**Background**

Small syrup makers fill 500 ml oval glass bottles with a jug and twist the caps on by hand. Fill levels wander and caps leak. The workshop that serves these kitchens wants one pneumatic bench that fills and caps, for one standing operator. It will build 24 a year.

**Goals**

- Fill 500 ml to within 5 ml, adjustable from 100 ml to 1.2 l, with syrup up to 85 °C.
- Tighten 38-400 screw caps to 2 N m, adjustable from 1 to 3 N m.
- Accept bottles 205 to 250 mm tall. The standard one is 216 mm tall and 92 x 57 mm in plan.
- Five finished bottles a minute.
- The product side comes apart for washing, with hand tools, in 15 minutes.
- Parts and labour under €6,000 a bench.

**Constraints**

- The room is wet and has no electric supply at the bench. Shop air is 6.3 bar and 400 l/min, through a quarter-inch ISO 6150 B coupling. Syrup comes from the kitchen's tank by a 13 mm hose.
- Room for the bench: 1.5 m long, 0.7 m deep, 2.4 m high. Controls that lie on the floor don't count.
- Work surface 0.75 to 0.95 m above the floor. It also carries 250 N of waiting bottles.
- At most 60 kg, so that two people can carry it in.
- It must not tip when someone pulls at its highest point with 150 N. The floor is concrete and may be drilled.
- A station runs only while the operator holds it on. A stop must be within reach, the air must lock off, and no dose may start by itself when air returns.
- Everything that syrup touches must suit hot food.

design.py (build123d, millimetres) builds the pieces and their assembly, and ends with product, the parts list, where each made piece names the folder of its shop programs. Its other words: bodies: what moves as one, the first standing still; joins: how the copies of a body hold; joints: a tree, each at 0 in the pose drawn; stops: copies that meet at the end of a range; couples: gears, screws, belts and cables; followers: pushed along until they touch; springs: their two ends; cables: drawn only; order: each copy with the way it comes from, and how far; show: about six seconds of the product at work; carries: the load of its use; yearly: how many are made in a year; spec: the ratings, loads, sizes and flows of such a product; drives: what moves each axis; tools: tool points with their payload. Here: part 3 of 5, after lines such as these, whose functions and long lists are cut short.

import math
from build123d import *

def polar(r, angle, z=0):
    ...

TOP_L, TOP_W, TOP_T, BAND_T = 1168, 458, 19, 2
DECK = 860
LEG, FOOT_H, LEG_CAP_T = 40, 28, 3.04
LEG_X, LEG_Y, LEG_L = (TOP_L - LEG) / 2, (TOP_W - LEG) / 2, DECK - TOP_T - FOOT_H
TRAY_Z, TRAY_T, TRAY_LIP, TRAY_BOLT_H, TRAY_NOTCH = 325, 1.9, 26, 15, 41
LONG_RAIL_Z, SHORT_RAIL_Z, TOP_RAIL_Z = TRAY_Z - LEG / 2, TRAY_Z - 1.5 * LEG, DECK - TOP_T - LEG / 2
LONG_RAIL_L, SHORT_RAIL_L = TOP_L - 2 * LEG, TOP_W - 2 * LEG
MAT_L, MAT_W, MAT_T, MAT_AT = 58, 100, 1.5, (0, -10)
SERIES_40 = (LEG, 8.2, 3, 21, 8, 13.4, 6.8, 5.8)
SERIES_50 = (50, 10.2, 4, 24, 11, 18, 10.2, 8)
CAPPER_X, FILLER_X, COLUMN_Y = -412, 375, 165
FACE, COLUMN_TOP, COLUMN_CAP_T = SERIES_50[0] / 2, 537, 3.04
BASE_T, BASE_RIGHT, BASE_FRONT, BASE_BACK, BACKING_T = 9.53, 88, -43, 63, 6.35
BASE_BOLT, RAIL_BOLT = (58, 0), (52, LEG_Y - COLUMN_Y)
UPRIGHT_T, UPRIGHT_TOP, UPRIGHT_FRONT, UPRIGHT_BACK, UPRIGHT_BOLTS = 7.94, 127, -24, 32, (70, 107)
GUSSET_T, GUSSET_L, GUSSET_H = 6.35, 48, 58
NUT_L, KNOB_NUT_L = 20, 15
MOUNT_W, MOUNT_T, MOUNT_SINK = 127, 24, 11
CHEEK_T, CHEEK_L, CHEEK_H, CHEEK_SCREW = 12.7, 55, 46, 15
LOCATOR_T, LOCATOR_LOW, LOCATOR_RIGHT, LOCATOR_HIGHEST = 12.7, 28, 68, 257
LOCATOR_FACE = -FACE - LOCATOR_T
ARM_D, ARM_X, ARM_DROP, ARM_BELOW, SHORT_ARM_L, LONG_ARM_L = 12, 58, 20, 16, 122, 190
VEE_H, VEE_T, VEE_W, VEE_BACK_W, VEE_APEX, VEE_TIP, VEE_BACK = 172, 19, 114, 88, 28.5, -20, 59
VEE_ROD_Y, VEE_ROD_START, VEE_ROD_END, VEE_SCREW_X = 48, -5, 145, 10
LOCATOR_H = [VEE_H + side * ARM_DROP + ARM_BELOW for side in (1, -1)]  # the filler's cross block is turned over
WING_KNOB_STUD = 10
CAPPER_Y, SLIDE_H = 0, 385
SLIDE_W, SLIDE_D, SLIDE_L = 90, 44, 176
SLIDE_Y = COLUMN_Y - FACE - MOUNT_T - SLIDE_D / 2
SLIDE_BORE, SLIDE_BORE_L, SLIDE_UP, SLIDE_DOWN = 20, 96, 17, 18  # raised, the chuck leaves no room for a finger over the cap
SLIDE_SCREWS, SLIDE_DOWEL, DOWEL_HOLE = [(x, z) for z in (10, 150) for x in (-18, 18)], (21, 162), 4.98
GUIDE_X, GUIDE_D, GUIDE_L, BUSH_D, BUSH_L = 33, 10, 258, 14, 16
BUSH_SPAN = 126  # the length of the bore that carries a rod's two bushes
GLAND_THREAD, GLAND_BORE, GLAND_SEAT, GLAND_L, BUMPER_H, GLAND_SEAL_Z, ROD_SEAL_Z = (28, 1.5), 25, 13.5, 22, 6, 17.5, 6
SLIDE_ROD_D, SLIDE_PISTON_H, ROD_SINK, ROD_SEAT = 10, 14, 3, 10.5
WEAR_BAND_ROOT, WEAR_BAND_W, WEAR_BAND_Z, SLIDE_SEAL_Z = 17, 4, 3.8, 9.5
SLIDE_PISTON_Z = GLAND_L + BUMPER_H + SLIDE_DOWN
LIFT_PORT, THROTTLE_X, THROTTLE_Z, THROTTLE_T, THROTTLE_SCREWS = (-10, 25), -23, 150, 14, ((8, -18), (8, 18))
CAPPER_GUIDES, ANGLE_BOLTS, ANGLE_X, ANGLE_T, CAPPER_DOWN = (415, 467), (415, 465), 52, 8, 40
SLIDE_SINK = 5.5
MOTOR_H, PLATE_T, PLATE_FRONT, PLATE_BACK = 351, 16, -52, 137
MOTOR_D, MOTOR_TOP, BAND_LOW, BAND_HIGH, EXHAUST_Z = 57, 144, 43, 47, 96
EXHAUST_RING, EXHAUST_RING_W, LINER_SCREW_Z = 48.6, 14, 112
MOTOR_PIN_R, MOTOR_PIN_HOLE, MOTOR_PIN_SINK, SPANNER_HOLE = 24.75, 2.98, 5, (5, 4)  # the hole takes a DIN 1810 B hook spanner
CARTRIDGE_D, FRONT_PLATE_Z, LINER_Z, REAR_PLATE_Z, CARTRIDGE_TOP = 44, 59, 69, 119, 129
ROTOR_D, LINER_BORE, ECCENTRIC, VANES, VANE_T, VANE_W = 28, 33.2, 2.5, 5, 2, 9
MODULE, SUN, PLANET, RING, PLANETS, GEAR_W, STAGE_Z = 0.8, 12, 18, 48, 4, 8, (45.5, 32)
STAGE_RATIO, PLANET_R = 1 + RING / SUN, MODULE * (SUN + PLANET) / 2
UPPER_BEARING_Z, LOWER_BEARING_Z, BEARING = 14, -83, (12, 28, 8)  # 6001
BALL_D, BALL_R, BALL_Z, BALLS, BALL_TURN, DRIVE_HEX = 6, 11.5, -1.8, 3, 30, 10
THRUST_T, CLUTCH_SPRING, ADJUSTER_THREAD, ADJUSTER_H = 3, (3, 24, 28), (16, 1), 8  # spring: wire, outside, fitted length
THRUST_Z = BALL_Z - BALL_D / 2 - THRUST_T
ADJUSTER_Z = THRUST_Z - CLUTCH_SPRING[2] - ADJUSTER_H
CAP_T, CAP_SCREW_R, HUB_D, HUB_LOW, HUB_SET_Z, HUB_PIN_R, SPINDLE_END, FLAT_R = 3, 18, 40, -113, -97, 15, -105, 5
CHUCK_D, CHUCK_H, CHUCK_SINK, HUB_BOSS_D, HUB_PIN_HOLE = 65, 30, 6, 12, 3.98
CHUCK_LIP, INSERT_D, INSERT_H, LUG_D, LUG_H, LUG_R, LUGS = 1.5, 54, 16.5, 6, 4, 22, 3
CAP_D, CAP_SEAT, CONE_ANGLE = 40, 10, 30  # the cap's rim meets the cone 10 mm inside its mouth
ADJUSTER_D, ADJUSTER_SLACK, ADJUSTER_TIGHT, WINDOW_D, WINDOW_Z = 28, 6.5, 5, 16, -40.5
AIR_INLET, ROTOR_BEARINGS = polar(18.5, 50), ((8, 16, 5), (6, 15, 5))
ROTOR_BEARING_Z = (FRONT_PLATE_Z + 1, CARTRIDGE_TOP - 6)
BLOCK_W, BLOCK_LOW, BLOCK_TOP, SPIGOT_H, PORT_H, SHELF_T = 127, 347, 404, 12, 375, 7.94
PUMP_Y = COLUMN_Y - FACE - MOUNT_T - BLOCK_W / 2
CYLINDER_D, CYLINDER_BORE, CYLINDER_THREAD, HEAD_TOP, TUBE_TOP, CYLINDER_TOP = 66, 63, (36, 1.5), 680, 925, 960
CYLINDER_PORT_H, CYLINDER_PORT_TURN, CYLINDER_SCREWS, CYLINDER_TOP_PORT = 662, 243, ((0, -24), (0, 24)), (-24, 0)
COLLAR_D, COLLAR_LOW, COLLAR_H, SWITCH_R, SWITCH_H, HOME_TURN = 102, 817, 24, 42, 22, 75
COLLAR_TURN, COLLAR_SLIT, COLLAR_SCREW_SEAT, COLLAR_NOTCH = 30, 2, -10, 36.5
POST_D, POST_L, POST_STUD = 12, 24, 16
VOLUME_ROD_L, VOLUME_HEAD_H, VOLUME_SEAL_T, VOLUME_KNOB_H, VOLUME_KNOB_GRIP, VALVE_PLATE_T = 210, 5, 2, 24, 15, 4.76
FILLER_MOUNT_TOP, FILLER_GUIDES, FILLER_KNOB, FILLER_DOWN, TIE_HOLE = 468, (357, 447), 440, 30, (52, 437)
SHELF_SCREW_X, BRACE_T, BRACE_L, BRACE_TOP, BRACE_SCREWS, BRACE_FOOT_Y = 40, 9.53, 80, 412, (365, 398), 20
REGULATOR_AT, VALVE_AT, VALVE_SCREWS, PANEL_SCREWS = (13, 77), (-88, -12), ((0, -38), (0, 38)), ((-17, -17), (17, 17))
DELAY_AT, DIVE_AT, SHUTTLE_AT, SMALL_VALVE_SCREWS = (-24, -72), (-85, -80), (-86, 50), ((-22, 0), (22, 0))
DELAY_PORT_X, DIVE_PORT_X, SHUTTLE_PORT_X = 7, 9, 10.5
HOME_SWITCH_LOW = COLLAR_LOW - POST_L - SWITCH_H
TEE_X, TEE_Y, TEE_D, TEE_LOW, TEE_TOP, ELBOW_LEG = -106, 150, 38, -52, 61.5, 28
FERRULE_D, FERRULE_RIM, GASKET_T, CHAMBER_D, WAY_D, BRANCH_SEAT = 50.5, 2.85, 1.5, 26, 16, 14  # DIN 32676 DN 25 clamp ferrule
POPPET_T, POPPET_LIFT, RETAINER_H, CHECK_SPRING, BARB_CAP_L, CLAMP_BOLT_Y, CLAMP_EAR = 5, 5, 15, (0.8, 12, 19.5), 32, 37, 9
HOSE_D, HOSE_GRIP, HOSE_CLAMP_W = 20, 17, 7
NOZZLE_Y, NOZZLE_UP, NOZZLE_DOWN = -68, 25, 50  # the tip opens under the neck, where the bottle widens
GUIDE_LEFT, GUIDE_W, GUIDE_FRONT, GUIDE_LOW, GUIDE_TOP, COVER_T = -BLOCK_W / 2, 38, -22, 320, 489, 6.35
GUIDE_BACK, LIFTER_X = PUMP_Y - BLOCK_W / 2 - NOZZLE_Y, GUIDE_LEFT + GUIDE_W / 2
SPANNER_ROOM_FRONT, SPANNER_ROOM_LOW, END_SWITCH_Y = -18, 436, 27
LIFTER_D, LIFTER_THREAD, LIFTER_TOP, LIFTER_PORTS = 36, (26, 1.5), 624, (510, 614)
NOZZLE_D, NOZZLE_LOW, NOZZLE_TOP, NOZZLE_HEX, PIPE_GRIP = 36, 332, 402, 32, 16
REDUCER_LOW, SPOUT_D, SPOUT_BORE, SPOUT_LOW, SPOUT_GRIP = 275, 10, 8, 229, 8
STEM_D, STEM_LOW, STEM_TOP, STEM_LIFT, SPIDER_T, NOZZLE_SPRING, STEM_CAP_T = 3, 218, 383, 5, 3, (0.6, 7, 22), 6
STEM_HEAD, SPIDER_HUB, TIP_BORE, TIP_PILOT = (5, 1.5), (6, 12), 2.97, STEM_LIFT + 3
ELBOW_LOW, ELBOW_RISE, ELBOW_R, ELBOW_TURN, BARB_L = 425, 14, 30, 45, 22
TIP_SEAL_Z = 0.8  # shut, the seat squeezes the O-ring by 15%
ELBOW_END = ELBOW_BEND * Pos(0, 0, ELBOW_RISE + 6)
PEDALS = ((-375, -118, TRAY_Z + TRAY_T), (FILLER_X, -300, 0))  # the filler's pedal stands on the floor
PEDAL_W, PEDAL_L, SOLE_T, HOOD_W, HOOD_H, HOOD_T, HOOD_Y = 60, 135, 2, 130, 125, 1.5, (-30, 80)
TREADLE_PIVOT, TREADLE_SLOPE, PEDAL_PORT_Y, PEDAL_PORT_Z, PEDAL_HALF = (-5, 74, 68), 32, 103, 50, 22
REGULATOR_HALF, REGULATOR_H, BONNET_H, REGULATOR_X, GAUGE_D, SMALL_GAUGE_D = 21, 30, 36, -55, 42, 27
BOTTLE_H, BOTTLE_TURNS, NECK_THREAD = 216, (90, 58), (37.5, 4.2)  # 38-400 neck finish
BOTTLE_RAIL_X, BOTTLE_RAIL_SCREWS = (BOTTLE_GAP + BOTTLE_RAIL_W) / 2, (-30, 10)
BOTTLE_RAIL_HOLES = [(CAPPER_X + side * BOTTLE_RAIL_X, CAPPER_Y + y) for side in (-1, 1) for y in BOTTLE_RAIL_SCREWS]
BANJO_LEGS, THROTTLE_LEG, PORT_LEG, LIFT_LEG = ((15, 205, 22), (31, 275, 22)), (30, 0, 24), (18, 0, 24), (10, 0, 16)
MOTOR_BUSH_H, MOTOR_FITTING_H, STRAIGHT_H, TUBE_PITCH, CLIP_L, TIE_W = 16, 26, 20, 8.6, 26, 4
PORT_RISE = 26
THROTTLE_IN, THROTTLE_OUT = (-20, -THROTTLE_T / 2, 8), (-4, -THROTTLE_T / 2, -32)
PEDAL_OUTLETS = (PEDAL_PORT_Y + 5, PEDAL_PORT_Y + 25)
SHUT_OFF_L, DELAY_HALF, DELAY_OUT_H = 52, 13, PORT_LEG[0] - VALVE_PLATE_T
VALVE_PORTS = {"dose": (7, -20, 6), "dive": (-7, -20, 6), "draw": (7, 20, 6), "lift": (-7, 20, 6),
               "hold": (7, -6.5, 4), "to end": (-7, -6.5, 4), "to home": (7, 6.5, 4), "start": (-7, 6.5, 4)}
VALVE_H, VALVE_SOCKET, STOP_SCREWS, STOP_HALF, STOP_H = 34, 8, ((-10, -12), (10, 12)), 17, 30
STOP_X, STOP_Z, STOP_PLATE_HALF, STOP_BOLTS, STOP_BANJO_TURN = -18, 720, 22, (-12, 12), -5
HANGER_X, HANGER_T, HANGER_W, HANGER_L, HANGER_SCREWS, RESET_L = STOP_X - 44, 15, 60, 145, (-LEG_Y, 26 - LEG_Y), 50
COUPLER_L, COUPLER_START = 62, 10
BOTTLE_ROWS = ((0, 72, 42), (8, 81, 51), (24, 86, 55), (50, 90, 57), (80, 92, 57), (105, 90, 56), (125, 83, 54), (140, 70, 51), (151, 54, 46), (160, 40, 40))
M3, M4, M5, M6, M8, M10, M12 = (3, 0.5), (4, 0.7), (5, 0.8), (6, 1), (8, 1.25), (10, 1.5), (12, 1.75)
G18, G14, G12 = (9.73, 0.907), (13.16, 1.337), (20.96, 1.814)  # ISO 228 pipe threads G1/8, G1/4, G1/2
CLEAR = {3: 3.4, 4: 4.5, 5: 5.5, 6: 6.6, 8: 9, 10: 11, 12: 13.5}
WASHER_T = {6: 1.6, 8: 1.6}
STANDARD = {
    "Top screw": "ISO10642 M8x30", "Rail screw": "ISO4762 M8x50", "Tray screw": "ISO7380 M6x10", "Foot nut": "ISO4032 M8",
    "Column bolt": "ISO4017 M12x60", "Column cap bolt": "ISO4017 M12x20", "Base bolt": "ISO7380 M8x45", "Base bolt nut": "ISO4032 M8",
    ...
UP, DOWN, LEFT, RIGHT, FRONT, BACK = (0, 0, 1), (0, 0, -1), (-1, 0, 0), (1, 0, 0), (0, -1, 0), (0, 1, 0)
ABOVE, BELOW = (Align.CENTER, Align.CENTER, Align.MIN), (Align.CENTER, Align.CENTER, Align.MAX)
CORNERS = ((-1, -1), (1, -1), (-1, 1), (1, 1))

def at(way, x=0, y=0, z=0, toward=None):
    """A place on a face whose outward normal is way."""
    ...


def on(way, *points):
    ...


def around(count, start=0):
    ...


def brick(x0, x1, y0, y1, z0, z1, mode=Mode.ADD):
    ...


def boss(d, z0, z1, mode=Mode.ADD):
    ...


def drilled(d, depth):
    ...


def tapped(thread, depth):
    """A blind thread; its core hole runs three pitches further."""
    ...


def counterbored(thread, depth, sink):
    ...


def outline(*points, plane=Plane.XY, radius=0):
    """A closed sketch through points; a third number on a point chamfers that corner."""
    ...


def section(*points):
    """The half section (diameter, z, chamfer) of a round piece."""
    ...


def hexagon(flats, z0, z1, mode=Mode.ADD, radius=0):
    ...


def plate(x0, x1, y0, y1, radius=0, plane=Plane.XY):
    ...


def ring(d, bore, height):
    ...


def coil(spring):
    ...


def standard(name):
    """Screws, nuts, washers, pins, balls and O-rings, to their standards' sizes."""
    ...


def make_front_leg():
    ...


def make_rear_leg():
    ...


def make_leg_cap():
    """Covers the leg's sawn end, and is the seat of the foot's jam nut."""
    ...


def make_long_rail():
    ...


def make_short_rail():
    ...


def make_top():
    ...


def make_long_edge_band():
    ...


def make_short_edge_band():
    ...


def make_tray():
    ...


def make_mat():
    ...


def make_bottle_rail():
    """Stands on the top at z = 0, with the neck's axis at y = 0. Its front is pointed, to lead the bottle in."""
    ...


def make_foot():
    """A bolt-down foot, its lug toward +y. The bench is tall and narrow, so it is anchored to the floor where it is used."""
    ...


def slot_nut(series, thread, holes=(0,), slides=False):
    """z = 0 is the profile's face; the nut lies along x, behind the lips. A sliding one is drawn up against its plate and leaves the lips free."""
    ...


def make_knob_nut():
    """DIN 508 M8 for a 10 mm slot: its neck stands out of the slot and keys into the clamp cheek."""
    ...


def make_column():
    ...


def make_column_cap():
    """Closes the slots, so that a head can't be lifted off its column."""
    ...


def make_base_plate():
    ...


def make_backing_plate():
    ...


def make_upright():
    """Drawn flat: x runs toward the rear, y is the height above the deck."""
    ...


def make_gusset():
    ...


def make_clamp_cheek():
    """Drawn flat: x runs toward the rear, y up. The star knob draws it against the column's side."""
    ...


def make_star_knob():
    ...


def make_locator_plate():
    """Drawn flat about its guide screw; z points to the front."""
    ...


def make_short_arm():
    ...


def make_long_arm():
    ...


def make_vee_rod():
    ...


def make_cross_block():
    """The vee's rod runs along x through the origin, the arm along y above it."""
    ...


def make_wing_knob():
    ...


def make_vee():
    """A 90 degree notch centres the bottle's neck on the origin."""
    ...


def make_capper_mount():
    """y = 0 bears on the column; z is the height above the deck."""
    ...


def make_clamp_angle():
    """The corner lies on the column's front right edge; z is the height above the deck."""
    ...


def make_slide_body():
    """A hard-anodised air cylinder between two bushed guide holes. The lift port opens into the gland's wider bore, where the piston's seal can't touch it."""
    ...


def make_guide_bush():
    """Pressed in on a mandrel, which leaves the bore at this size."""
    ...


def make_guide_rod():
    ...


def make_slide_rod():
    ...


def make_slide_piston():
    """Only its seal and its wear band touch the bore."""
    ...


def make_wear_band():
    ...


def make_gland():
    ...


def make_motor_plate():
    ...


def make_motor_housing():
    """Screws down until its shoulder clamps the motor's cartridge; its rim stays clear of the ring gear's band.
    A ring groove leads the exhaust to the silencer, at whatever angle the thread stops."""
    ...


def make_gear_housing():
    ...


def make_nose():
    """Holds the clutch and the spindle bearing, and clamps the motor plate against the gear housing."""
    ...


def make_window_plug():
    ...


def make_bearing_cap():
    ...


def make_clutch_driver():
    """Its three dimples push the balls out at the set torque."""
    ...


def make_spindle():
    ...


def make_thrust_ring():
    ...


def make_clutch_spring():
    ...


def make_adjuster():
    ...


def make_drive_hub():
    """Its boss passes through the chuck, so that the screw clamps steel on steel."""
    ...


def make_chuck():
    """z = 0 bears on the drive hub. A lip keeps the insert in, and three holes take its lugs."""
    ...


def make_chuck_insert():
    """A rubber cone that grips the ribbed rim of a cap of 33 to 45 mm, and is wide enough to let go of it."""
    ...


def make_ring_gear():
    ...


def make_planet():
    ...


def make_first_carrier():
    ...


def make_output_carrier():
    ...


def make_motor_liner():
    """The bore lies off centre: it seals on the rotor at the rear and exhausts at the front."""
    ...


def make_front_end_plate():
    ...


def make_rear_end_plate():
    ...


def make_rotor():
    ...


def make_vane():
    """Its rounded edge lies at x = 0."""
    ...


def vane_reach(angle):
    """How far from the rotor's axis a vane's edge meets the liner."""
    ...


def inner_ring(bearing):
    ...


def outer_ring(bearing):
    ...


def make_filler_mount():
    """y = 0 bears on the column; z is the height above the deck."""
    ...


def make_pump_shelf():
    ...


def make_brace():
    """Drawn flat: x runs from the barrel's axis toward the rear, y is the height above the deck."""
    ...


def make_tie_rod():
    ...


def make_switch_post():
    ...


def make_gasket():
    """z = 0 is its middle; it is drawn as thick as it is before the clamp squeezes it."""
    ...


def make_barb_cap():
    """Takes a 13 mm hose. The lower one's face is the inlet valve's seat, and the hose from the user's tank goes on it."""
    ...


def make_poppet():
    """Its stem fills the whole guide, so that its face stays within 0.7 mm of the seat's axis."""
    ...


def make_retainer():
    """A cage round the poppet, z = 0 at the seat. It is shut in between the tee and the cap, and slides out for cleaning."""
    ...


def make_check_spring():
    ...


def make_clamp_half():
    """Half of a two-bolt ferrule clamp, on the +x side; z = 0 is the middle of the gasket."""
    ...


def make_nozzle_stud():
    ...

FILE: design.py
def make_tip():
    """z = 0 is the spout's end. The upper cone stays in the spout at full lift and leads the O-ring back to its seat; no shoulder turns the stream aside."""
    low, groove_low, groove_top = STEM_LOW + STEM_HEAD[1] - SPOUT_LOW, TIP_SEAL_Z - 0.8, TIP_SEAL_Z + 0.8
    with BuildPart() as tip:
        revolve(section((TIP_BORE, low), (STEM_HEAD[0] + 0.5, low), (SPOUT_D, -6), (SPOUT_D, -5), (8.4, groove_low), (6, groove_low), (6, groove_top), (7.4, groove_top),
                        (7.4, groove_top + 0.5), (4, TIP_PILOT), (TIP_BORE, TIP_PILOT)), Axis.Z)
    return tip.part


def make_stem_cap():
    """Seats the spring; its sleeve meets the spider when the tip is fully open."""
    sleeve = STEM_LIFT - NOZZLE_SPRING[2]
    with BuildPart() as cap:
        revolve(section((3.2, sleeve), (5.3, sleeve), (5.3, 0), (9, 0), (9, STEM_CAP_T, 0.5), (3.2, STEM_CAP_T)), Axis.Z)
    return cap.part


def make_nozzle_spring():
    return coil(NOZZLE_SPRING)


def make_nipple():
    with BuildPart() as nipple:
        boss(G12[0], NOZZLE_TOP - 14, ELBOW_LOW + 13)
        boss(29, NOZZLE_TOP + 2, NOZZLE_TOP + 6)
        hexagon(27, NOZZLE_TOP + 6, ELBOW_LOW - 5)
        boss(29, ELBOW_LOW - 5, ELBOW_LOW - 2)
        boss(15, NOZZLE_TOP - 14, ELBOW_LOW + 13, Mode.SUBTRACT)
    return nipple.part


def make_nozzle_elbow():
    with BuildPart() as elbow:
        with BuildSketch(Plane.XY.offset(ELBOW_RISE)):
            Circle(16)
            Circle(9, mode=Mode.SUBTRACT)
        revolve(axis=Axis((ELBOW_R, 0, ELBOW_RISE), BACK), revolution_arc=ELBOW_TURN)
        for end, length in ((at(DOWN), ELBOW_RISE), (ELBOW_END, ELBOW_RISE + 6)):
            with Locations(end):
                boss(32, -length, 0)
                boss(35, -7, 0)
                drilled(18, length)
                drilled(G12[0], 13.5)
    return elbow.part


def make_hose_barb():
    with BuildPart() as barb:
        boss(G12[0], -12, 1)
        hexagon(24, 1, 5)
        boss(14.5, 5, BARB_L)
        boss(15.7, BARB_L - 7, BARB_L - 5)
        boss(10.5, -12, BARB_L, Mode.SUBTRACT)
    return barb.part


def make_hose_end():
    """The product hose where it is stretched over a barb."""
    return ring(HOSE_D, 14.3, HOSE_GRIP)


def make_hose_clamp():
    with BuildPart() as clamp:
        boss(HOSE_D + 0.6, 0, HOSE_CLAMP_W)
        brick(-7, 7, HOSE_D / 2 - 1, HOSE_D / 2 + 6, 0, HOSE_CLAMP_W)
        with on(RIGHT, (7, HOSE_D / 2 + 3, HOSE_CLAMP_W / 2)):
            boss(6, 0, 4)
        boss(HOSE_D - 0.8, 0, HOSE_CLAMP_W, Mode.SUBTRACT)
    return clamp.part


# ======================================================================== Air fittings and valves (bought)
def collet(tube, z0, z1):
    """The socket of a push-in fitting, open at z1."""
    boss(tube + 6, z0, z1 - 2.5)
    boss(tube + 2, z0, z1)
    boss(tube + 5, z1 - 1.5, z1)


def fitting(thread, tube, rise, legs=(), needle=0):
    """A push-in fitting screwed in along -z: straight if it has no legs, else with swivel outlets (height, turn, length)."""
    with BuildPart() as piece:
        boss(thread[0], -min(0.65 * thread[0], 8), 0)
        hexagon(round(thread[0] + 3), 0, 5)
        if legs:
            revolve(section((0, 5), (tube + 7, 5), (tube + 7, rise, 2), (0, rise)), Axis.Z)
        else:
            collet(tube, 5, rise)
        if needle:
            boss(8, rise, rise + needle)
        for height, turn, length in legs:
            with on(polar(1, turn), (0, 0, height)):
                collet(tube, 0, length)
                boss(tube + 0.1, length - 8, length, Mode.SUBTRACT)
                boss(tube - 2, 0, length, Mode.SUBTRACT)
        boss(min(tube - 1.5, thread[0] - 2.5), -8, rise - 3 if legs else rise, Mode.SUBTRACT)
        if not legs:
            boss(tube + 0.1, rise - 8, rise, Mode.SUBTRACT)
    return piece.part


def make_motor_bush():
    with BuildPart() as bush:
        boss(22, 0, 6)
        hexagon(27, 6, MOTOR_BUSH_H)
        boss(G14[0], -8, 0)
        boss(G18[0], MOTOR_BUSH_H - 7, MOTOR_BUSH_H, Mode.SUBTRACT)
        boss(7, -8, MOTOR_BUSH_H, Mode.SUBTRACT)
    return bush.part


def make_silencer():
    with BuildPart() as silencer:
        boss(G18[0], -4, -0.5)
        hexagon(4, -3, 0, Mode.SUBTRACT)
    return silencer.part


def make_quick_exhaust():
    """Empties the dosing cylinder's cap end through its silencer as soon as the line behind it loses pressure."""
    with BuildPart() as valve:
        add(fitting(G14, 6, PORT_RISE, [PORT_LEG]))
        revolve(section((0, PORT_RISE), (9, PORT_RISE), (9, PORT_RISE + 3), (14, PORT_RISE + 3), (12, PORT_RISE + 24, 1), (0, PORT_RISE + 24)), Axis.Z)
    return valve.part


def make_throttle_block():
    """Two one-way throttles in the rod end's line set the speeds of descent and lift. Without air the head sinks slowly through them."""
    with BuildPart() as block:
        brick(-12, 12, -THROTTLE_T, 0, -24, 24)
        for way, point in ((LEFT, THROTTLE_IN), (DOWN, THROTTLE_OUT)):
            with on(way, point):
                boss(12, -8, 0)
                drilled(8.1 if way == LEFT else 6.1, 7)
        with on(FRONT, *[(x, -THROTTLE_T, z) for x, z in THROTTLE_SCREWS]):
            counterbored(M3, THROTTLE_T, 4)
    return block.part


def twin_ring(width, length):
    """Holds the capper's two air tubes together."""
    with BuildPart() as clip:
        with BuildSketch():
            SlotCenterToCenter(TUBE_PITCH, width)
            with GridLocations(TUBE_PITCH, 1, 2, 1):
                Circle(4, mode=Mode.SUBTRACT)
        extrude(amount=length / 2, both=True)
    return clip.part


def make_tube_clip():
    return twin_ring(15, CLIP_L)


def make_tube_tie():
    return twin_ring(10.5, TIE_W)


def make_pedal_base():
    """The foot valve's casting; the origin is the middle of its front edge."""
    x, y, z = TREADLE_PIVOT
    with BuildPart() as base:
        brick(-PEDAL_W / 2, PEDAL_W / 2, 0, PEDAL_L, 0, 6)
        extrude(outline((2, 6), (94, 6), (94, 62), (78, 82), (58, 82), plane=Plane.YZ.offset(24), radius=1.5), 6)
        brick(-PEDAL_W / 2, 24, y + 6, PEDAL_L, 6, 32)
        with on(RIGHT, (x - 26, y, z)):
            boss(6, 0, 57)
        with on(UP, (0, 12, 6)):
            hexagon(10, 0, 4)
        with Locations((x, 30, 6)):  # the treadle's stop
            boss(10, 0, 14)
    return base.part


def make_pedal_sole():
    with BuildPart() as sole:
        brick(-PEDAL_W / 2, PEDAL_W / 2, 0, PEDAL_L, -SOLE_T, 0)
    return sole.part


def make_pedal_hood():
    """Keeps whatever falls or rolls off the treadle; its two flanges close on the base."""
    with BuildPart() as hood:
        with BuildSketch(Plane.XZ.offset(-HOOD_Y[0])):
            with Locations((0, HOOD_H / 2)):
                RectangleRounded(HOOD_W, HOOD_H, 12)
                RectangleRounded(HOOD_W - 2 * HOOD_T, HOOD_H - 2 * HOOD_T, 12 - HOOD_T, mode=Mode.SUBTRACT)
            Rectangle(PEDAL_W, 4 * HOOD_T, mode=Mode.SUBTRACT)
        extrude(amount=HOOD_Y[1] - HOOD_Y[0], dir=BACK)
    return hood.part


def make_pedal_valve():
    y = TREADLE_PIVOT[1] + 10
    with BuildPart() as valve:
        extrude(plate(-PEDAL_HALF, PEDAL_HALF, 32, 74, 5, Plane.XZ.offset(-y)), 74, dir=BACK)
        with on(LEFT, (-PEDAL_HALF, PEDAL_PORT_Y, PEDAL_PORT_Z)):
            drilled(G14[0], 10)
        with on(RIGHT, *[(PEDAL_HALF, port, PEDAL_PORT_Z) for port in PEDAL_OUTLETS]):
            drilled(G14[0], 10)
    return valve.part


def make_treadle():
    """Its pivot is the origin; the ribbed tread runs toward -y."""
    with BuildPart() as treadle:
        brick(-24, 24, -78, 0, 2, 7)
        with on(RIGHT, (-24, 0, 0)):
            boss(14, 0, 48)
            boss(6.1, 0, 48, Mode.SUBTRACT)
        with Locations(*[(0, -12 - 10 * k, 7) for k in range(7)]):
            Box(48, 4, 2.5, align=ABOVE)
    return treadle.part


def make_pedal_silencer():
    with BuildPart() as silencer:
        revolve(section((0, 0), (14, 0), (14, 3), (22, 3), (22, 28, 2), (0, 28)), Axis.Z)
    return silencer.part


def make_regulator():
    """The origin lies between the G1/4 ports; air comes in at -x."""
    half = REGULATOR_H / 2
    with BuildPart() as regulator:
        extrude(plate(-REGULATOR_HALF, REGULATOR_HALF, -REGULATOR_HALF, REGULATOR_HALF, 4), half, both=True)
        with Locations((0, 0, half)):
            Cone(17, 15, BONNET_H, align=ABOVE)
            boss(10, BONNET_H, BONNET_H + 12)
        for way in (LEFT, RIGHT):
            with on(way, (REGULATOR_HALF * way[0], 0, 0)):
                drilled(G14[0], 10)
                drilled(7, REGULATOR_HALF)
        with on(FRONT, (0, -REGULATOR_HALF, 0)):
            drilled(G18[0], 8)
        with on(UP, *[(-x, y, half) for x, y in PANEL_SCREWS]):
            tapped(M4, 9)
    return regulator.part


def make_regulator_knob():
    with BuildPart() as knob:
        revolve(section((0, 0), (33, 0), (32, 30, 3), (0, 30)), Axis.Z)
        with PolarLocations(17, 12):
            boss(4, 0, 12, Mode.SUBTRACT)
        boss(10, 0, 12, Mode.SUBTRACT)
    return knob.part


def make_gauge(d):
    with BuildPart() as gauge:
        revolve(section((0, -7), (G18[0], -7), (G18[0], 0), (14, 0), (14, 5), (d, 5, 2), (d, 24, 1), (d - 5, 24), (d - 5, 21), (0, 21)), Axis.Z)
    return gauge.part


def make_gauge_dial(d):
    with BuildPart() as dial:
        boss(d - 5, 21, 23)
        brick(-0.7, 0.7, -3, d / 2 - 6, 23, 23.5)
    return dial.part


def make_air_plug():
    """An ISO 6150 B 1/4 inch coupling plug."""
    with BuildPart() as plug:
        revolve(section((5.5, -8), (G14[0], -8), (G14[0], 8), (12, 8), (12, 16), (8, 18), (8, 22), (11, 23), (11, 27), (8, 30), (8, 38, 0.5), (5.5, 38)), Axis.Z)
        hexagon(15, 0, 8)
        boss(5.5, 0, 8, Mode.SUBTRACT)
    return plug.part


def make_coupler():
    """The socket on the capper's plug, whose own z it shares; the supply tube goes into its far end."""
    with BuildPart() as coupler:
        revolve(section((12.1, COUPLER_START), (24, COUPLER_START, 1), (24, 32, 1), (20, 32), (20, COUPLER_L - 10, 1), (6, COUPLER_L - 10), (6, 38), (8.1, 38), (8.1, 30),
                        (11.1, 27), (11.1, 23), (8.1, 22), (8.1, 18), (12.1, 16)), Axis.Z)
        collet(8, COUPLER_L - 10, COUPLER_L)
        boss(8.1, COUPLER_L - 10, COUPLER_L, Mode.SUBTRACT)
    return coupler.part


def make_port_plug():
    with BuildPart() as plug:
        boss(G14[0], -8, 0)
        boss(17, 0, 3)
        hexagon(6, -3, 3, Mode.SUBTRACT)
    return plug.part


def make_air_nipple():
    length = -REGULATOR_X - REGULATOR_HALF - PEDAL_HALF
    with BuildPart() as nipple:
        boss(G14[0], -8, length + 8)
        hexagon(16, 0, length)
        boss(8, -8, length + 8, Mode.SUBTRACT)
    return nipple.part


def make_shut_off():
    with BuildPart() as valve:
        boss(G14[0], -8, 0)
        hexagon(19, 0, SHUT_OFF_L)
        revolve(section((15, 10), (30, 10, 1), (30, 16), (27, 17), (27, 33), (30, 34), (30, 40, 1), (15, 40)), Axis.Z)
        boss(7, -8, SHUT_OFF_L, Mode.SUBTRACT)
        boss(G14[0], SHUT_OFF_L - 10, SHUT_OFF_L, Mode.SUBTRACT)
    return valve.part


def make_reset_valve():
    """Pushed open by hand, then held open by the air at its outlet; when that air goes, it shuts and vents."""
    with BuildPart() as valve:
        boss(G14[0], -8, 0)
        hexagon(19, 0, RESET_L)
        with on(RIGHT, (0, 0, RESET_L / 2)):
            boss(14, 0, 24)
        boss(7, -8, RESET_L, Mode.SUBTRACT)
        boss(G14[0], RESET_L - 10, RESET_L, Mode.SUBTRACT)
    return valve.part


def make_main_valve():
    with BuildPart() as valve:
        extrude(plate(-19, 19, -45, 45, 3), VALVE_H)
        for x, y, tube in VALVE_PORTS.values():
            with on(DOWN, (x, y, 0)):
                collet(tube, 0, VALVE_SOCKET)
                boss(tube + 0.1, 0, VALVE_SOCKET, Mode.SUBTRACT)
        with on(UP, (0, 20, VALVE_H)):
            collet(8, 0, VALVE_SOCKET)
            boss(8.1, 0, VALVE_SOCKET, Mode.SUBTRACT)
        with on(DOWN, *VALVE_SCREWS):
            tapped(M4, 9)
    return valve.part


def small_valve(half, height, *sockets, knob=True):
    """An in-line valve with a setting knob on top and two tapped holes under it; sockets are (way, point, tube)."""
    with BuildPart() as valve:
        extrude(plate(-28, 28, -half, half, 3), height)
        if knob:
            boss(14, height, height + 12)
        for way, point, tube in sockets:
            with on(way, point):
                collet(tube, 0, VALVE_SOCKET)
                boss(tube + 0.1, 0, VALVE_SOCKET, Mode.SUBTRACT)
        with on(DOWN, *SMALL_VALVE_SCREWS):
            tapped(M4, 9)
    return valve.part


def make_delay_valve():
    return small_valve(DELAY_HALF, 36, (DOWN, (DELAY_PORT_X, 0, 0), 6), (DOWN, (-DELAY_PORT_X, 0, 0), 4), (BACK, (0, DELAY_HALF, DELAY_OUT_H), 6))


def make_dive_regulator():
    return small_valve(10, 24, *[(DOWN, (side * DIVE_PORT_X, 0, 0), 6) for side in (-1, 1)])


def make_shuttle_valve():
    return small_valve(8, 18, *[(DOWN, (side * SHUTTLE_PORT_X, 0, 0), 4) for side in (-1, 0, 1)], knob=False)


def make_stop_valve():
    """Air comes in at -x; pressed, it shuts that port and vents the one at +x."""
    with BuildPart() as valve:
        extrude(plate(-STOP_HALF, STOP_HALF, -STOP_HALF, STOP_HALF, 3), STOP_H)
        boss(24, STOP_H, STOP_H + 14)
        for way in (LEFT, RIGHT):
            with on(way, (STOP_HALF * way[0], 0, STOP_H / 2)):
                drilled(G14[0], 10)
        with on(DOWN, *STOP_SCREWS):
            tapped(M4, 9)
    return valve.part


def make_stop_button():
    with BuildPart() as button:
        revolve(section((0, 0), (16, 0), (16, 6), (40, 8), (40, 16, 3), (0, 19)), Axis.Z)
    return button.part


def make_air_switch():
    """A magnet-worked 3/2 valve; its -x face lies on the cylinder, and its two sockets open toward +x."""
    with BuildPart() as switch:
        brick(CYLINDER_D / 2 + 0.3 - SWITCH_R, 7, -8, 8, 0, SWITCH_H)
        with on(RIGHT, (7, 0, 5.5), (7, 0, SWITCH_H - 5.5)):
            boss(9, 0, 5)
            boss(4.1, 0, 5, Mode.SUBTRACT)
        boss(CLEAR[3], 0, SWITCH_H, Mode.SUBTRACT)
    return switch.part


# ======================================================================== The work: an oval syrup bottle and its cap
def bottle_loft(wall):
    rows = [(max(z, 2 * wall), w / 2 - wall, d / 2 - wall) for z, w, d in BOTTLE_ROWS]
    return Solid.make_loft([Wire([Edge.make_ellipse(w + 0.01, d, Plane.XY.offset(z))]) for z, w, d in rows])


def make_bottle():
    d, neck = NECK_THREAD[0], BOTTLE_ROWS[-1][0]
    with BuildPart() as bottle:
        add(bottle_loft(0) - bottle_loft(2))
        revolve(section((36.4, neck), (39.6, neck), (35, 180), (35, 183), (38, 185), (38, 188), (35, 189), (35, 194), (d, 195), (d, BOTTLE_H - 3),
                        (35, BOTTLE_H - 2), (35, BOTTLE_H), (28, BOTTLE_H), (28, 182)), Axis.Z)
    return bottle.part


def make_bottle_cap():
    with BuildPart() as cap:
        revolve(section((NECK_THREAD[0], -26), (43, -26), (43, -20), (CAP_D + 0.5, -19), (CAP_D, 2), (0, 2), (0, 0), (NECK_THREAD[0], 0)), Axis.Z)
    return cap.part


# ======================================================================== Where things stand
capper, filler = STATIONS = [Pos(x, COLUMN_Y, DECK) for x in (CAPPER_X, FILLER_X)]
slide, motor = Pos(CAPPER_X, SLIDE_Y, DECK + SLIDE_H), Pos(CAPPER_X, CAPPER_Y, DECK + MOTOR_H)
pump, nozzle = Pos(FILLER_X, PUMP_Y, DECK), Pos(FILLER_X, NOZZLE_Y, DECK)
tee, controls = pump * Pos(TEE_X, TEE_Y, PORT_H), pump * Pos(0, 0, CYLINDER_TOP + VALVE_PLATE_T)
necks = [Pos(CAPPER_X, CAPPER_Y, DECK), nozzle]
crosses = [neck * Pos(ARM_X, VEE_ROD_Y, VEE_H) * Rot(0, turn, 0) for neck, turn in zip(necks, (0, 180))]
arms = [station * at(FRONT, ARM_X, LOCATOR_FACE, VEE_H + side * ARM_DROP) for station, side in zip(STATIONS, (1, -1))]
arm_ends = [arm * Pos(0, 0, length) for arm, length in zip(arms, (SHORT_ARM_L, LONG_ARM_L))]
cheeks = [capper * Pos(0, 0, LOCATOR_H[0]), filler * Pos(0, 0, LOCATOR_H[1]), filler * Pos(0, 0, FILLER_KNOB)]
pedals = [Pos(x, y, z + SOLE_T) for x, y, z in PEDALS]
regulators = [pedals[0] * Pos(REGULATOR_X, PEDAL_PORT_Y, PEDAL_PORT_Z), controls * Pos(*REGULATOR_AT, REGULATOR_H / 2) * Rot(0, 180, 0)]
tube_clip = Pos(-572, 106, DECK + 412) * Rot(5, 11, 118)
tube_ties = [at(polar(1, turn), x, y, DECK + z) for x, y, z, turn in ((-200, 25, -472, 25), (-410, 220, -480, 167))]
gauges = [place * at(FRONT, 0, -REGULATOR_HALF, 0) for place in regulators]
throttle_block = slide * Pos(THROTTLE_X, -SLIDE_D / 2, THROTTLE_Z)
banjo, motor_inlet = slide * Pos(0, 0, SLIDE_L), motor * Pos(0, 0, MOTOR_TOP + MOTOR_BUSH_H)
lift_elbow = slide * at(FRONT, LIFT_PORT[0], -SLIDE_D / 2, LIFT_PORT[1])
nozzle_throttles = [nozzle * at(LEFT, LIFTER_X + 1 - LIFTER_D / 2, 0, h, toward) for h, toward in zip(LIFTER_PORTS, (UP, DOWN))]
draw_throttle = pump * at(polar(1, CYLINDER_PORT_TURN), *polar(CYLINDER_D / 2 - 1, CYLINDER_PORT_TURN, CYLINDER_PORT_H), polar(1, CYLINDER_PORT_TURN - 90))
quick_exhaust = pump * at(UP, *CYLINDER_TOP_PORT, CYLINDER_TOP, FRONT)
home_switch = pump * Rot(0, 0, HOME_TURN) * Pos(SWITCH_R, 0, HOME_SWITCH_LOW)
collar = pump * Pos(0, 0, COLLAR_LOW) * Rot(0, 0, COLLAR_TURN)
collar_screw = collar * at(LEFT, COLLAR_SCREW_SEAT, SWITCH_R, COLLAR_H / 2)
end_switch = nozzle * Pos(LIFTER_X, END_SWITCH_Y, GUIDE_TOP + POST_L) * Rot(0, 0, 90)
main_valve, delay_valve, dive_regulator, shuttle_valve = [controls * Pos(*point) for point in (VALVE_AT, DELAY_AT, DIVE_AT, SHUTTLE_AT)]
stop_valve = at(FRONT, STOP_X, -TOP_W / 2 - VALVE_PLATE_T, STOP_Z)
shut_off = stop_valve * at(LEFT, -STOP_HALF, 0, STOP_H / 2)
reset_valve = stop_valve * at(RIGHT, STOP_HALF, 0, STOP_H / 2)
supply_banjo = reset_valve * Pos(0, 0, RESET_L) * Rot(0, 0, STOP_BANJO_TURN)
air_plugs = [regulators[0] * at(LEFT, -REGULATOR_HALF), shut_off * Pos(0, 0, SHUT_OFF_L)]
regulator_ports = [regulators[1] * at(way, REGULATOR_HALF * way[0]) for way in (RIGHT, LEFT)]
pedal_ports = [pedals[0] * at(RIGHT, PEDAL_HALF, y, PEDAL_PORT_Z) for y in PEDAL_OUTLETS]
pilot_ports = [pedals[1] * at(RIGHT, PEDAL_HALF, PEDAL_OUTLETS[1], PEDAL_PORT_Z), pedals[1] * at(LEFT, -PEDAL_HALF, PEDAL_PORT_Y, PEDAL_PORT_Z)]
barb = nozzle * Pos(0, 0, ELBOW_LOW) * ELBOW_END
ferrules = [tee * Pos(0, 0, TEE_LOW - GASKET_T / 2), tee * Pos(0, 0, TEE_TOP + GASKET_T / 2)]
caps = [ferrules[0] * at(DOWN, z=-GASKET_T / 2), ferrules[1] * Pos(0, 0, GASKET_T / 2)]
hose_ends = [barb * Pos(0, 0, BARB_L - HOSE_GRIP), caps[1] * Pos(0, 0, BARB_CAP_L - HOSE_GRIP)]
ANGLE_NUT_HOLES = (0, ANGLE_BOLTS[1] - ANGLE_BOLTS[0])
RODS = (-GUIDE_X, 0, GUIDE_X)
CAPPER_STOP, FILLER_STOP = ANGLE_BOLTS[0] - CAPPER_DOWN - NUT_L, FILLER_KNOB - FILLER_DOWN - (NUT_L + KNOB_NUT_L) / 2
STOP_NUTS = [(capper, CAPPER_STOP), (filler, FILLER_STOP), *[(station, LOCATOR_HIGHEST + (NUT_L + KNOB_NUT_L) / 2) for station in STATIONS]]
FLAT_FRONT, FLAT_SIDE = Rot(90, 0, 0), Plane.YZ.location  # stand a flat piece up, facing the front or the right
SLOT_FLOOR = SERIES_40[4]

if __name__ == "__main__":
    part = {name: standard(name) for name in STANDARD}
    front_leg, rear_leg, leg_cap, long_rail, short_rail, foot = make_front_leg(), make_rear_leg(), make_leg_cap(), make_long_rail(), make_short_rail(), make_foot()
    long_band, short_band, column, column_cap = make_long_edge_band(), make_short_edge_band(), make_column(), make_column_cap()
    base_plate, backing_plate, upright, gusset = make_base_plate(), make_backing_plate(), make_upright(), make_gusset()
    tray_nut, rail_nut, guide_nut, column_nut = slot_nut(SERIES_40, M6), slot_nut(SERIES_40, M8), slot_nut(SERIES_50, M6, slides=True), slot_nut(SERIES_50, M8)
    cheek, star_knob, cross_block, wing_knob, vee, vee_rod = make_clamp_cheek(), make_star_knob(), make_cross_block(), make_wing_knob(), make_vee(), make_vee_rod()
    bush, guide_rod, rod_bumper, planet, vane = make_guide_bush(), make_guide_rod(), ring(16, GUIDE_D - 0.3, SLIDE_H - MOTOR_H - SLIDE_UP), make_planet(), make_vane()
    tie_rod, barb_cap, poppet, retainer, check_spring = make_tie_rod(), make_barb_cap(), make_poppet(), make_retainer(), make_check_spring()
    gasket, clamp_half, stud, bottle, bottle_rail = make_gasket(), make_clamp_half(), make_nozzle_stud(), make_bottle(), make_bottle_rail()
    pedal_base, pedal_valve, treadle, pedal_silencer = make_pedal_base(), make_pedal_valve(), make_treadle(), make_pedal_silencer()
    regulator, regulator_knob, air_plug, pedal_sole, tube_tie = make_regulator(), make_regulator_knob(), make_air_plug(), make_pedal_sole(), make_tube_tie()
    connector, pilot_connector = fitting(G14, 8, STRAIGHT_H), fitting(G14, 4, STRAIGHT_H)
    nozzle_throttle, double_banjo = fitting(G18, 6, 38, [THROTTLE_LEG]), fitting(G14, 8, 40, BANJO_LEGS)
    bearing_inner, bearing_outer, locator_plate, knob_nut = inner_ring(BEARING), outer_ring(BEARING), make_locator_plate(), make_knob_nut()
    air_switch, switch_post, hose_end, hose_clamp = make_air_switch(), make_switch_post(), make_hose_end(), make_hose_clamp()
    assembly = Compound(children=[
        *[Pos(side * LEG_X, -LEG_Y, FOOT_H) * front_leg for side in (-1, 1)],  # Front leg
        *[Pos(side * LEG_X, LEG_Y, FOOT_H) * rear_leg for side in (-1, 1)],  # Rear leg
        *[Pos(i * LEG_X, j * LEG_Y, 0) * Rot(0, 0, 90 - 90 * j) * foot for i, j in CORNERS],  # Foot
        *[at(DOWN, i * LEG_X, j * LEG_Y, FOOT_H) * leg_cap for i, j in CORNERS],  # Leg cap
        *[at(DOWN, i * LEG_X, j * LEG_Y, FOOT_H - LEG_CAP_T) * part["Foot nut"] for i, j in CORNERS],  # Foot nut
        *[at(RIGHT, -LONG_RAIL_L / 2, y, z) * long_rail for y, z in ((-LEG_Y, LONG_RAIL_Z), (LEG_Y, LONG_RAIL_Z), (LEG_Y, TOP_RAIL_Z))],  # Long rail
        *[at(BACK, side * LEG_X, -SHORT_RAIL_L / 2, SHORT_RAIL_Z) * short_rail for side in (-1, 1)],  # Short rail

        *[at((i, 0, 0), i * (LEG_X + SLOT_FLOOR), j * LEG_Y, LONG_RAIL_Z) * part["Rail screw"] for i, j in CORNERS],  # Rail screw
        *[at((0, j, 0), i * LEG_X, j * (LEG_Y + SLOT_FLOOR), SHORT_RAIL_Z) * part["Rail screw"] for i, j in CORNERS],  # Rail screw
        *[at((i, 0, 0), i * (LEG_X + SLOT_FLOOR), LEG_Y, TOP_RAIL_Z) * part["Rail screw"] for i in (-1, 1)],  # Rail screw
        Pos(0, 0, TRAY_Z) * make_tray(),  # Tray-1
        *[at((i, 0, 0), i * TOP_L / 2, j * LEG_Y, TRAY_Z + TRAY_BOLT_H) * tray_nut for i, j in CORNERS],  # Tray nut
        *[at((i, 0, 0), i * (TOP_L / 2 + TRAY_T), j * LEG_Y, TRAY_Z + TRAY_BOLT_H) * part["Tray screw"] for i, j in CORNERS],  # Tray screw
        Pos(0, 0, DECK) * make_top(),  # Top-1
        *[Pos(0, side * (TOP_W - BAND_T) / 2, DECK - TOP_T / 2) * long_band for side in (-1, 1)],  # Long edge band
        *[Pos(side * (TOP_L - BAND_T) / 2, 0, DECK - TOP_T / 2) * Rot(0, 0, 90) * short_band for side in (-1, 1)],  # Short edge band
        *[Pos(i * LEG_X, j * LEG_Y, DECK) * part["Top screw"] for i, j in CORNERS],  # Top screw
        *[Pos(HANGER_X, y, DECK) * part["Top screw"] for y in HANGER_SCREWS],  # Top screw
        necks[0] * Pos(*MAT_AT) * make_mat(),  # Mat-1
        *[necks[0] * Pos(side * BOTTLE_RAIL_X, 0, 0) * bottle_rail for side in (-1, 1)],  # Bottle rail
        *[at(DOWN, x, y, DECK - TOP_T) * part["Bottle rail washer"] for x, y in BOTTLE_RAIL_HOLES],  # Bottle rail washer
        *[at(DOWN, x, y, DECK - TOP_T - WASHER_T[6]) * part["Bottle rail screw"] for x, y in BOTTLE_RAIL_HOLES],  # Bottle rail screw

        *[s * base_plate for s in STATIONS],  # Base plate
        *[s * Pos(FACE, 0, 0) * FLAT_SIDE * upright for s in STATIONS],  # Upright
        *[s * Pos(FACE + UPRIGHT_T, UPRIGHT_FRONT + GUSSET_T, BASE_T) * FLAT_FRONT * gusset for s in STATIONS],  # Gusset
        *[s * Pos(0, 0, -TOP_T - BACKING_T) * backing_plate for s in STATIONS],  # Backing plate
        *[s * Pos(*BASE_BOLT, BASE_T) * part["Base bolt"] for s in STATIONS],  # Base bolt
        *[s * at(DOWN, *BASE_BOLT, -TOP_T - BACKING_T) * part["Base bolt nut"] for s in STATIONS],  # Base bolt nut
        *[s * Pos(*RAIL_BOLT, -TOP_T) * rail_nut for s in STATIONS],  # Rail nut
        *[s * Pos(*RAIL_BOLT, BASE_T) * part["Rail washer"] for s in STATIONS],  # Rail washer
        *[s * Pos(*RAIL_BOLT, BASE_T + WASHER_T[8]) * part["Rail bolt"] for s in STATIONS],  # Rail bolt
        *[s * Pos(0, 0, BASE_T) * column for s in STATIONS],  # Column
        *[s * at(DOWN, 0, 0, -TOP_T - BACKING_T) * part["Column bolt"] for s in STATIONS],  # Column bolt
        *[s * at(RIGHT, FACE, 0, h) * column_nut for s in STATIONS for h in UPRIGHT_BOLTS],  # Upright nut
        *[s * at(RIGHT, FACE + UPRIGHT_T, 0, h) * part["Upright bolt"] for s in STATIONS for h in UPRIGHT_BOLTS],  # Upright bolt
        *[s * at(RIGHT, FACE, 0, h) * column_nut for s, h in STOP_NUTS],  # Stop nut
        *[s * at(RIGHT, SERIES_50[4] + 12, 0, h) * part["Stop screw"] for s, h in STOP_NUTS],  # Stop screw
        *[s * Pos(0, 0, COLUMN_TOP) * column_cap for s in STATIONS],  # Column cap
        *[s * Pos(0, 0, COLUMN_TOP + COLUMN_CAP_T) * part["Column cap bolt"] for s in STATIONS],  # Column cap bolt

        *[c * Pos(0, -FACE, 0) * FLAT_FRONT * locator_plate for c in cheeks[:2]],  # Locator plate
        *[c * Pos(FACE, 0, 0) * FLAT_SIDE * cheek for c in cheeks],  # Clamp cheek
        *[c * at(RIGHT, FACE, 0, 0) * knob_nut for c in cheeks],  # Knob nut
        *[c * at(RIGHT, FACE + CHEEK_T, 0, 0) * star_knob for c in cheeks],  # Star knob
        *[c * at(FRONT, FACE + CHEEK_T / 2, LOCATOR_FACE, side * CHEEK_SCREW) * part["Cheek screw"] for c in cheeks[:2] for side in (-1, 1)],  # Cheek screw
        *[c * at(FRONT, 0, -FACE, 0) * guide_nut for c in cheeks[:2]],  # Locator nut
        *[c * at(FRONT, 0, LOCATOR_FACE, 0) * part["Locator screw"] for c in cheeks[:2]],  # Locator screw
        arms[0] * make_short_arm(),  # Short arm-1
        arms[1] * make_long_arm(),  # Long arm-1
        *[arm * at(DOWN, z=-LOCATOR_T) * part["Arm screw"] for arm in arms],  # Arm screw
        *[end * part["Arm washer"] for end in arm_ends],  # Arm washer
        *[end * Pos(0, 0, WASHER_T[8]) * part["Arm end screw"] for end in arm_ends],  # Arm end screw
        *[cross * cross_block for cross in crosses],  # Cross block
        *[c * Pos(0, 0, ARM_DROP + ARM_D / 2 + WING_KNOB_STUD) * Rot(0, 0, a) * wing_knob for c, a in zip(crosses, (0, -68))],  # Wing knob
        *[cross * at(DOWN, z=-ARM_D / 2 - 12) * part["Cross screw"] for cross in crosses],  # Cross screw
        *[neck * at(RIGHT, VEE_ROD_START, VEE_ROD_Y, VEE_H) * Rot(0, 0, 180) * vee_rod for neck in necks],  # Vee rod
        *[neck * Pos(0, 0, VEE_H) * vee for neck in necks],  # Vee
        *[neck * at(BACK, VEE_SCREW_X, VEE_BACK, VEE_H) * part["Vee screw"] for neck in necks],  # Vee screw

        capper * Pos(0, -FACE, 0) * make_capper_mount(),  # Capper mount-1
        capper * Pos(FACE, -FACE, 0) * make_clamp_angle(),  # Clamp angle-1
        *[capper * at(FRONT, ANGLE_X, -FACE - MOUNT_T, h) * part["Angle screw"] for h in ANGLE_BOLTS],  # Angle screw
        *[capper * at(RIGHT, ANGLE_X + 11, -FACE - MOUNT_T / 2, h) * part["Lock screw"] for h in ANGLE_BOLTS],  # Lock screw
        capper * at(RIGHT, FACE, 0, ANGLE_BOLTS[0]) * slot_nut(SERIES_50, M8, ANGLE_NUT_HOLES),  # Angle nut-1
        *[capper * at(RIGHT, FACE + ANGLE_T, 0, h) * part["Angle bolt"] for h in ANGLE_BOLTS],  # Angle bolt
        *[s * at(FRONT, 0, -FACE, h) * guide_nut for s, hs in zip(STATIONS, (CAPPER_GUIDES, FILLER_GUIDES)) for h in hs],  # Guide nut
        *[s * at(FRONT, 0, MOUNT_SINK - FACE - MOUNT_T, h) * part["Guide screw"] for s, hs in zip(STATIONS, (CAPPER_GUIDES, FILLER_GUIDES)) for h in hs],  # Guide screw
        slide * make_slide_body(),  # Slide body-1
        slide * at(FRONT, SLIDE_DOWEL[0], SLIDE_D / 2 + 16, SLIDE_DOWEL[1]) * part["Slide dowel"],  # Slide dowel-1
        *[slide * at(FRONT, x, SLIDE_SINK - SLIDE_D / 2, z) * part["Slide screw"] for x, z in SLIDE_SCREWS],  # Slide screw
        *[slide * Pos(x, 0, z) * bush for z in (0, BUSH_SPAN - BUSH_L) for x in (-GUIDE_X, GUIDE_X)],  # Guide bush
        slide * make_gland(),  # Gland-1
        slide * Pos(0, 0, GLAND_SEAL_Z) * part["Gland seal"],  # Gland seal-1
        slide * Pos(0, 0, ROD_SEAL_Z) * part["Rod seal"],  # Rod seal-1
        slide * Pos(0, 0, GLAND_L) * ring(15, SLIDE_ROD_D + 0.4, BUMPER_H),  # Piston bumper-1
        slide * Pos(0, 0, SLIDE_PISTON_Z) * make_slide_piston(),  # Slide piston-1
        slide * Pos(0, 0, SLIDE_PISTON_Z + SLIDE_SEAL_Z) * part["Slide seal"],  # Slide seal-1
        slide * Pos(0, 0, SLIDE_PISTON_Z + WEAR_BAND_Z - WEAR_BAND_W / 2) * make_wear_band(),  # Wear band-1
        slide * Pos(0, 0, SLIDE_PISTON_Z + SLIDE_PISTON_H) * part["Slide piston screw"],  # Slide piston screw-1
        motor * Pos(0, SLIDE_Y - CAPPER_Y, -ROD_SEAT) * make_slide_rod(),  # Slide rod-1
        *[motor * Pos(x, SLIDE_Y - CAPPER_Y, -ROD_SEAT) * guide_rod for x in RODS[::2]],  # Guide rod
        *[motor * Pos(x, SLIDE_Y - CAPPER_Y, 0) * rod_bumper for x in RODS[::2]],  # Rod bumper
        *[motor * at(DOWN, x, SLIDE_Y - CAPPER_Y, -PLATE_T) * part["Rod screw"] for x in RODS],  # Rod screw
        *[place * double_banjo for place in (banjo, supply_banjo)],  # Double banjo
        lift_elbow * fitting(M5, 6, 17, [LIFT_LEG]),  # Lift elbow-1
        throttle_block * make_throttle_block(),  # Throttle block-1
        *[throttle_block * at(FRONT, x, 4 - THROTTLE_T, z) * part["Throttle screw"] for x, z in THROTTLE_SCREWS],  # Throttle screw

        motor * make_motor_plate(),  # Motor plate-1
        motor * Pos(0, MOTOR_PIN_R, 0.5 - MOTOR_PIN_SINK) * part["Motor pin"],  # Motor pin-1
        motor * make_motor_housing(),  # Motor housing-1
        motor * make_gear_housing(),  # Gear housing-1
        motor * make_nose(),  # Nose-1
        motor * at(BACK, 0, MOTOR_D / 2, WINDOW_Z) * make_window_plug(),  # Window plug-1
        motor * Pos(0, 0, MOTOR_TOP) * make_motor_bush(),  # Motor bush-1
        motor_inlet * fitting(G18, 8, MOTOR_FITTING_H),  # Motor connector-1
        motor * at(FRONT, 0, -MOTOR_D / 2, EXHAUST_Z) * make_silencer(),  # Motor silencer-1
        motor * at(BACK, 0, CARTRIDGE_D / 2 + 6, LINER_SCREW_Z) * part["Liner screw"],  # Liner screw-1
        motor * make_motor_liner(),  # Motor liner-1
        motor * make_front_end_plate(),  # Front end plate-1
        motor * make_rear_end_plate(),  # Rear end plate-1
        motor * make_rotor(),  # Rotor-1
        *[motor * Rot(0, 0, a) * Pos(vane_reach(a), 0, LINER_Z) * vane for a in around(VANES)],  # Vane
        motor * Pos(0, 0, ROTOR_BEARING_Z[0]) * inner_ring(ROTOR_BEARINGS[0]),  # Front rotor bearing inner-1
        motor * Pos(0, 0, ROTOR_BEARING_Z[0]) * outer_ring(ROTOR_BEARINGS[0]),  # Front rotor bearing outer-1
        motor * Pos(0, 0, ROTOR_BEARING_Z[1]) * inner_ring(ROTOR_BEARINGS[1]),  # Rear rotor bearing inner-1
        motor * Pos(0, 0, ROTOR_BEARING_Z[1]) * outer_ring(ROTOR_BEARINGS[1]),  # Rear rotor bearing outer-1
        motor * make_ring_gear(),  # Ring gear-1
        *[motor * Rot(0, 0, a) * Pos(PLANET_R, 0, z) * planet for z in STAGE_Z for a in around(PLANETS)],  # Planet
        motor * make_first_carrier(),  # First carrier-1
        motor * make_output_carrier(),  # Output carrier-1
        *[motor * Pos(0, 0, z) * bearing_inner for z in (UPPER_BEARING_Z, LOWER_BEARING_Z)],  # Spindle bearing inner
        *[motor * Pos(0, 0, z) * bearing_outer for z in (UPPER_BEARING_Z, LOWER_BEARING_Z)],  # Spindle bearing outer
        motor * make_clutch_driver(),  # Clutch driver-1
        *[motor * Pos(*polar(BALL_R, a, BALL_Z)) * part["Clutch ball"] for a in around(BALLS, BALL_TURN)],  # Clutch ball
        motor * make_spindle(),  # Spindle-1
        motor * Pos(0, 0, THRUST_Z) * make_thrust_ring(),  # Thrust ring-1
        motor * Pos(0, 0, ADJUSTER_Z + ADJUSTER_H) * make_clutch_spring(),  # Clutch spring-1
        motor * Pos(0, 0, ADJUSTER_Z) * make_adjuster(),  # Adjuster-1
        motor * at(BACK, 0, ADJUSTER_D / 2, ADJUSTER_Z + ADJUSTER_H / 2) * part["Adjuster screw"],  # Adjuster screw-1
        motor * Pos(0, 0, LOWER_BEARING_Z - CAP_T) * make_bearing_cap(),  # Bearing cap-1
        *[motor * at(DOWN, *polar(CAP_SCREW_R, a, LOWER_BEARING_Z - CAP_T)) * part["Bearing cap screw"] for a in around(3)],  # Bearing cap screw
        motor * make_drive_hub(),  # Drive hub-1
        *[motor * at(way, (FLAT_R + 12) * way[0], (FLAT_R + 12) * way[1], HUB_SET_Z) * part["Hub screw"] for way in (RIGHT, FRONT)],  # Hub screw
        *[motor * Pos(*polar(HUB_PIN_R, a, HUB_LOW - 6)) * part["Chuck pin"] for a in around(2, 45)],  # Chuck pin
        motor * Pos(0, 0, HUB_LOW) * make_chuck(),  # Chuck-1
        motor * at(DOWN, z=HUB_LOW - CHUCK_SINK) * part["Chuck washer"],  # Chuck washer-1
        motor * at(DOWN, z=HUB_LOW - CHUCK_SINK - WASHER_T[6]) * part["Chuck screw"],  # Chuck screw-1
        motor * Pos(0, 0, HUB_LOW - CHUCK_H + CHUCK_LIP) * make_chuck_insert(),  # Chuck insert-1

        filler * Pos(0, -FACE, 0) * make_filler_mount(),  # Filler mount-1
        *[cheeks[2] * at(FRONT, FACE + CHEEK_T / 2, MOUNT_SINK - FACE - MOUNT_T, side * CHEEK_SCREW) * part["Mount cheek screw"] for side in (-1, 1)],  # Mount cheek screw
        pump * Pos(0, 0, BLOCK_LOW - SHELF_T) * make_pump_shelf(),  # Pump shelf-1
        *[filler * at(DOWN, side * SHELF_SCREW_X, -FACE - MOUNT_T / 2, BLOCK_LOW - SHELF_T) * part["Shelf screw"] for side in (-1, 1)],  # Shelf screw
        pump * Pos(BLOCK_W / 2, 0, 0) * FLAT_SIDE * make_brace(),  # Brace-1
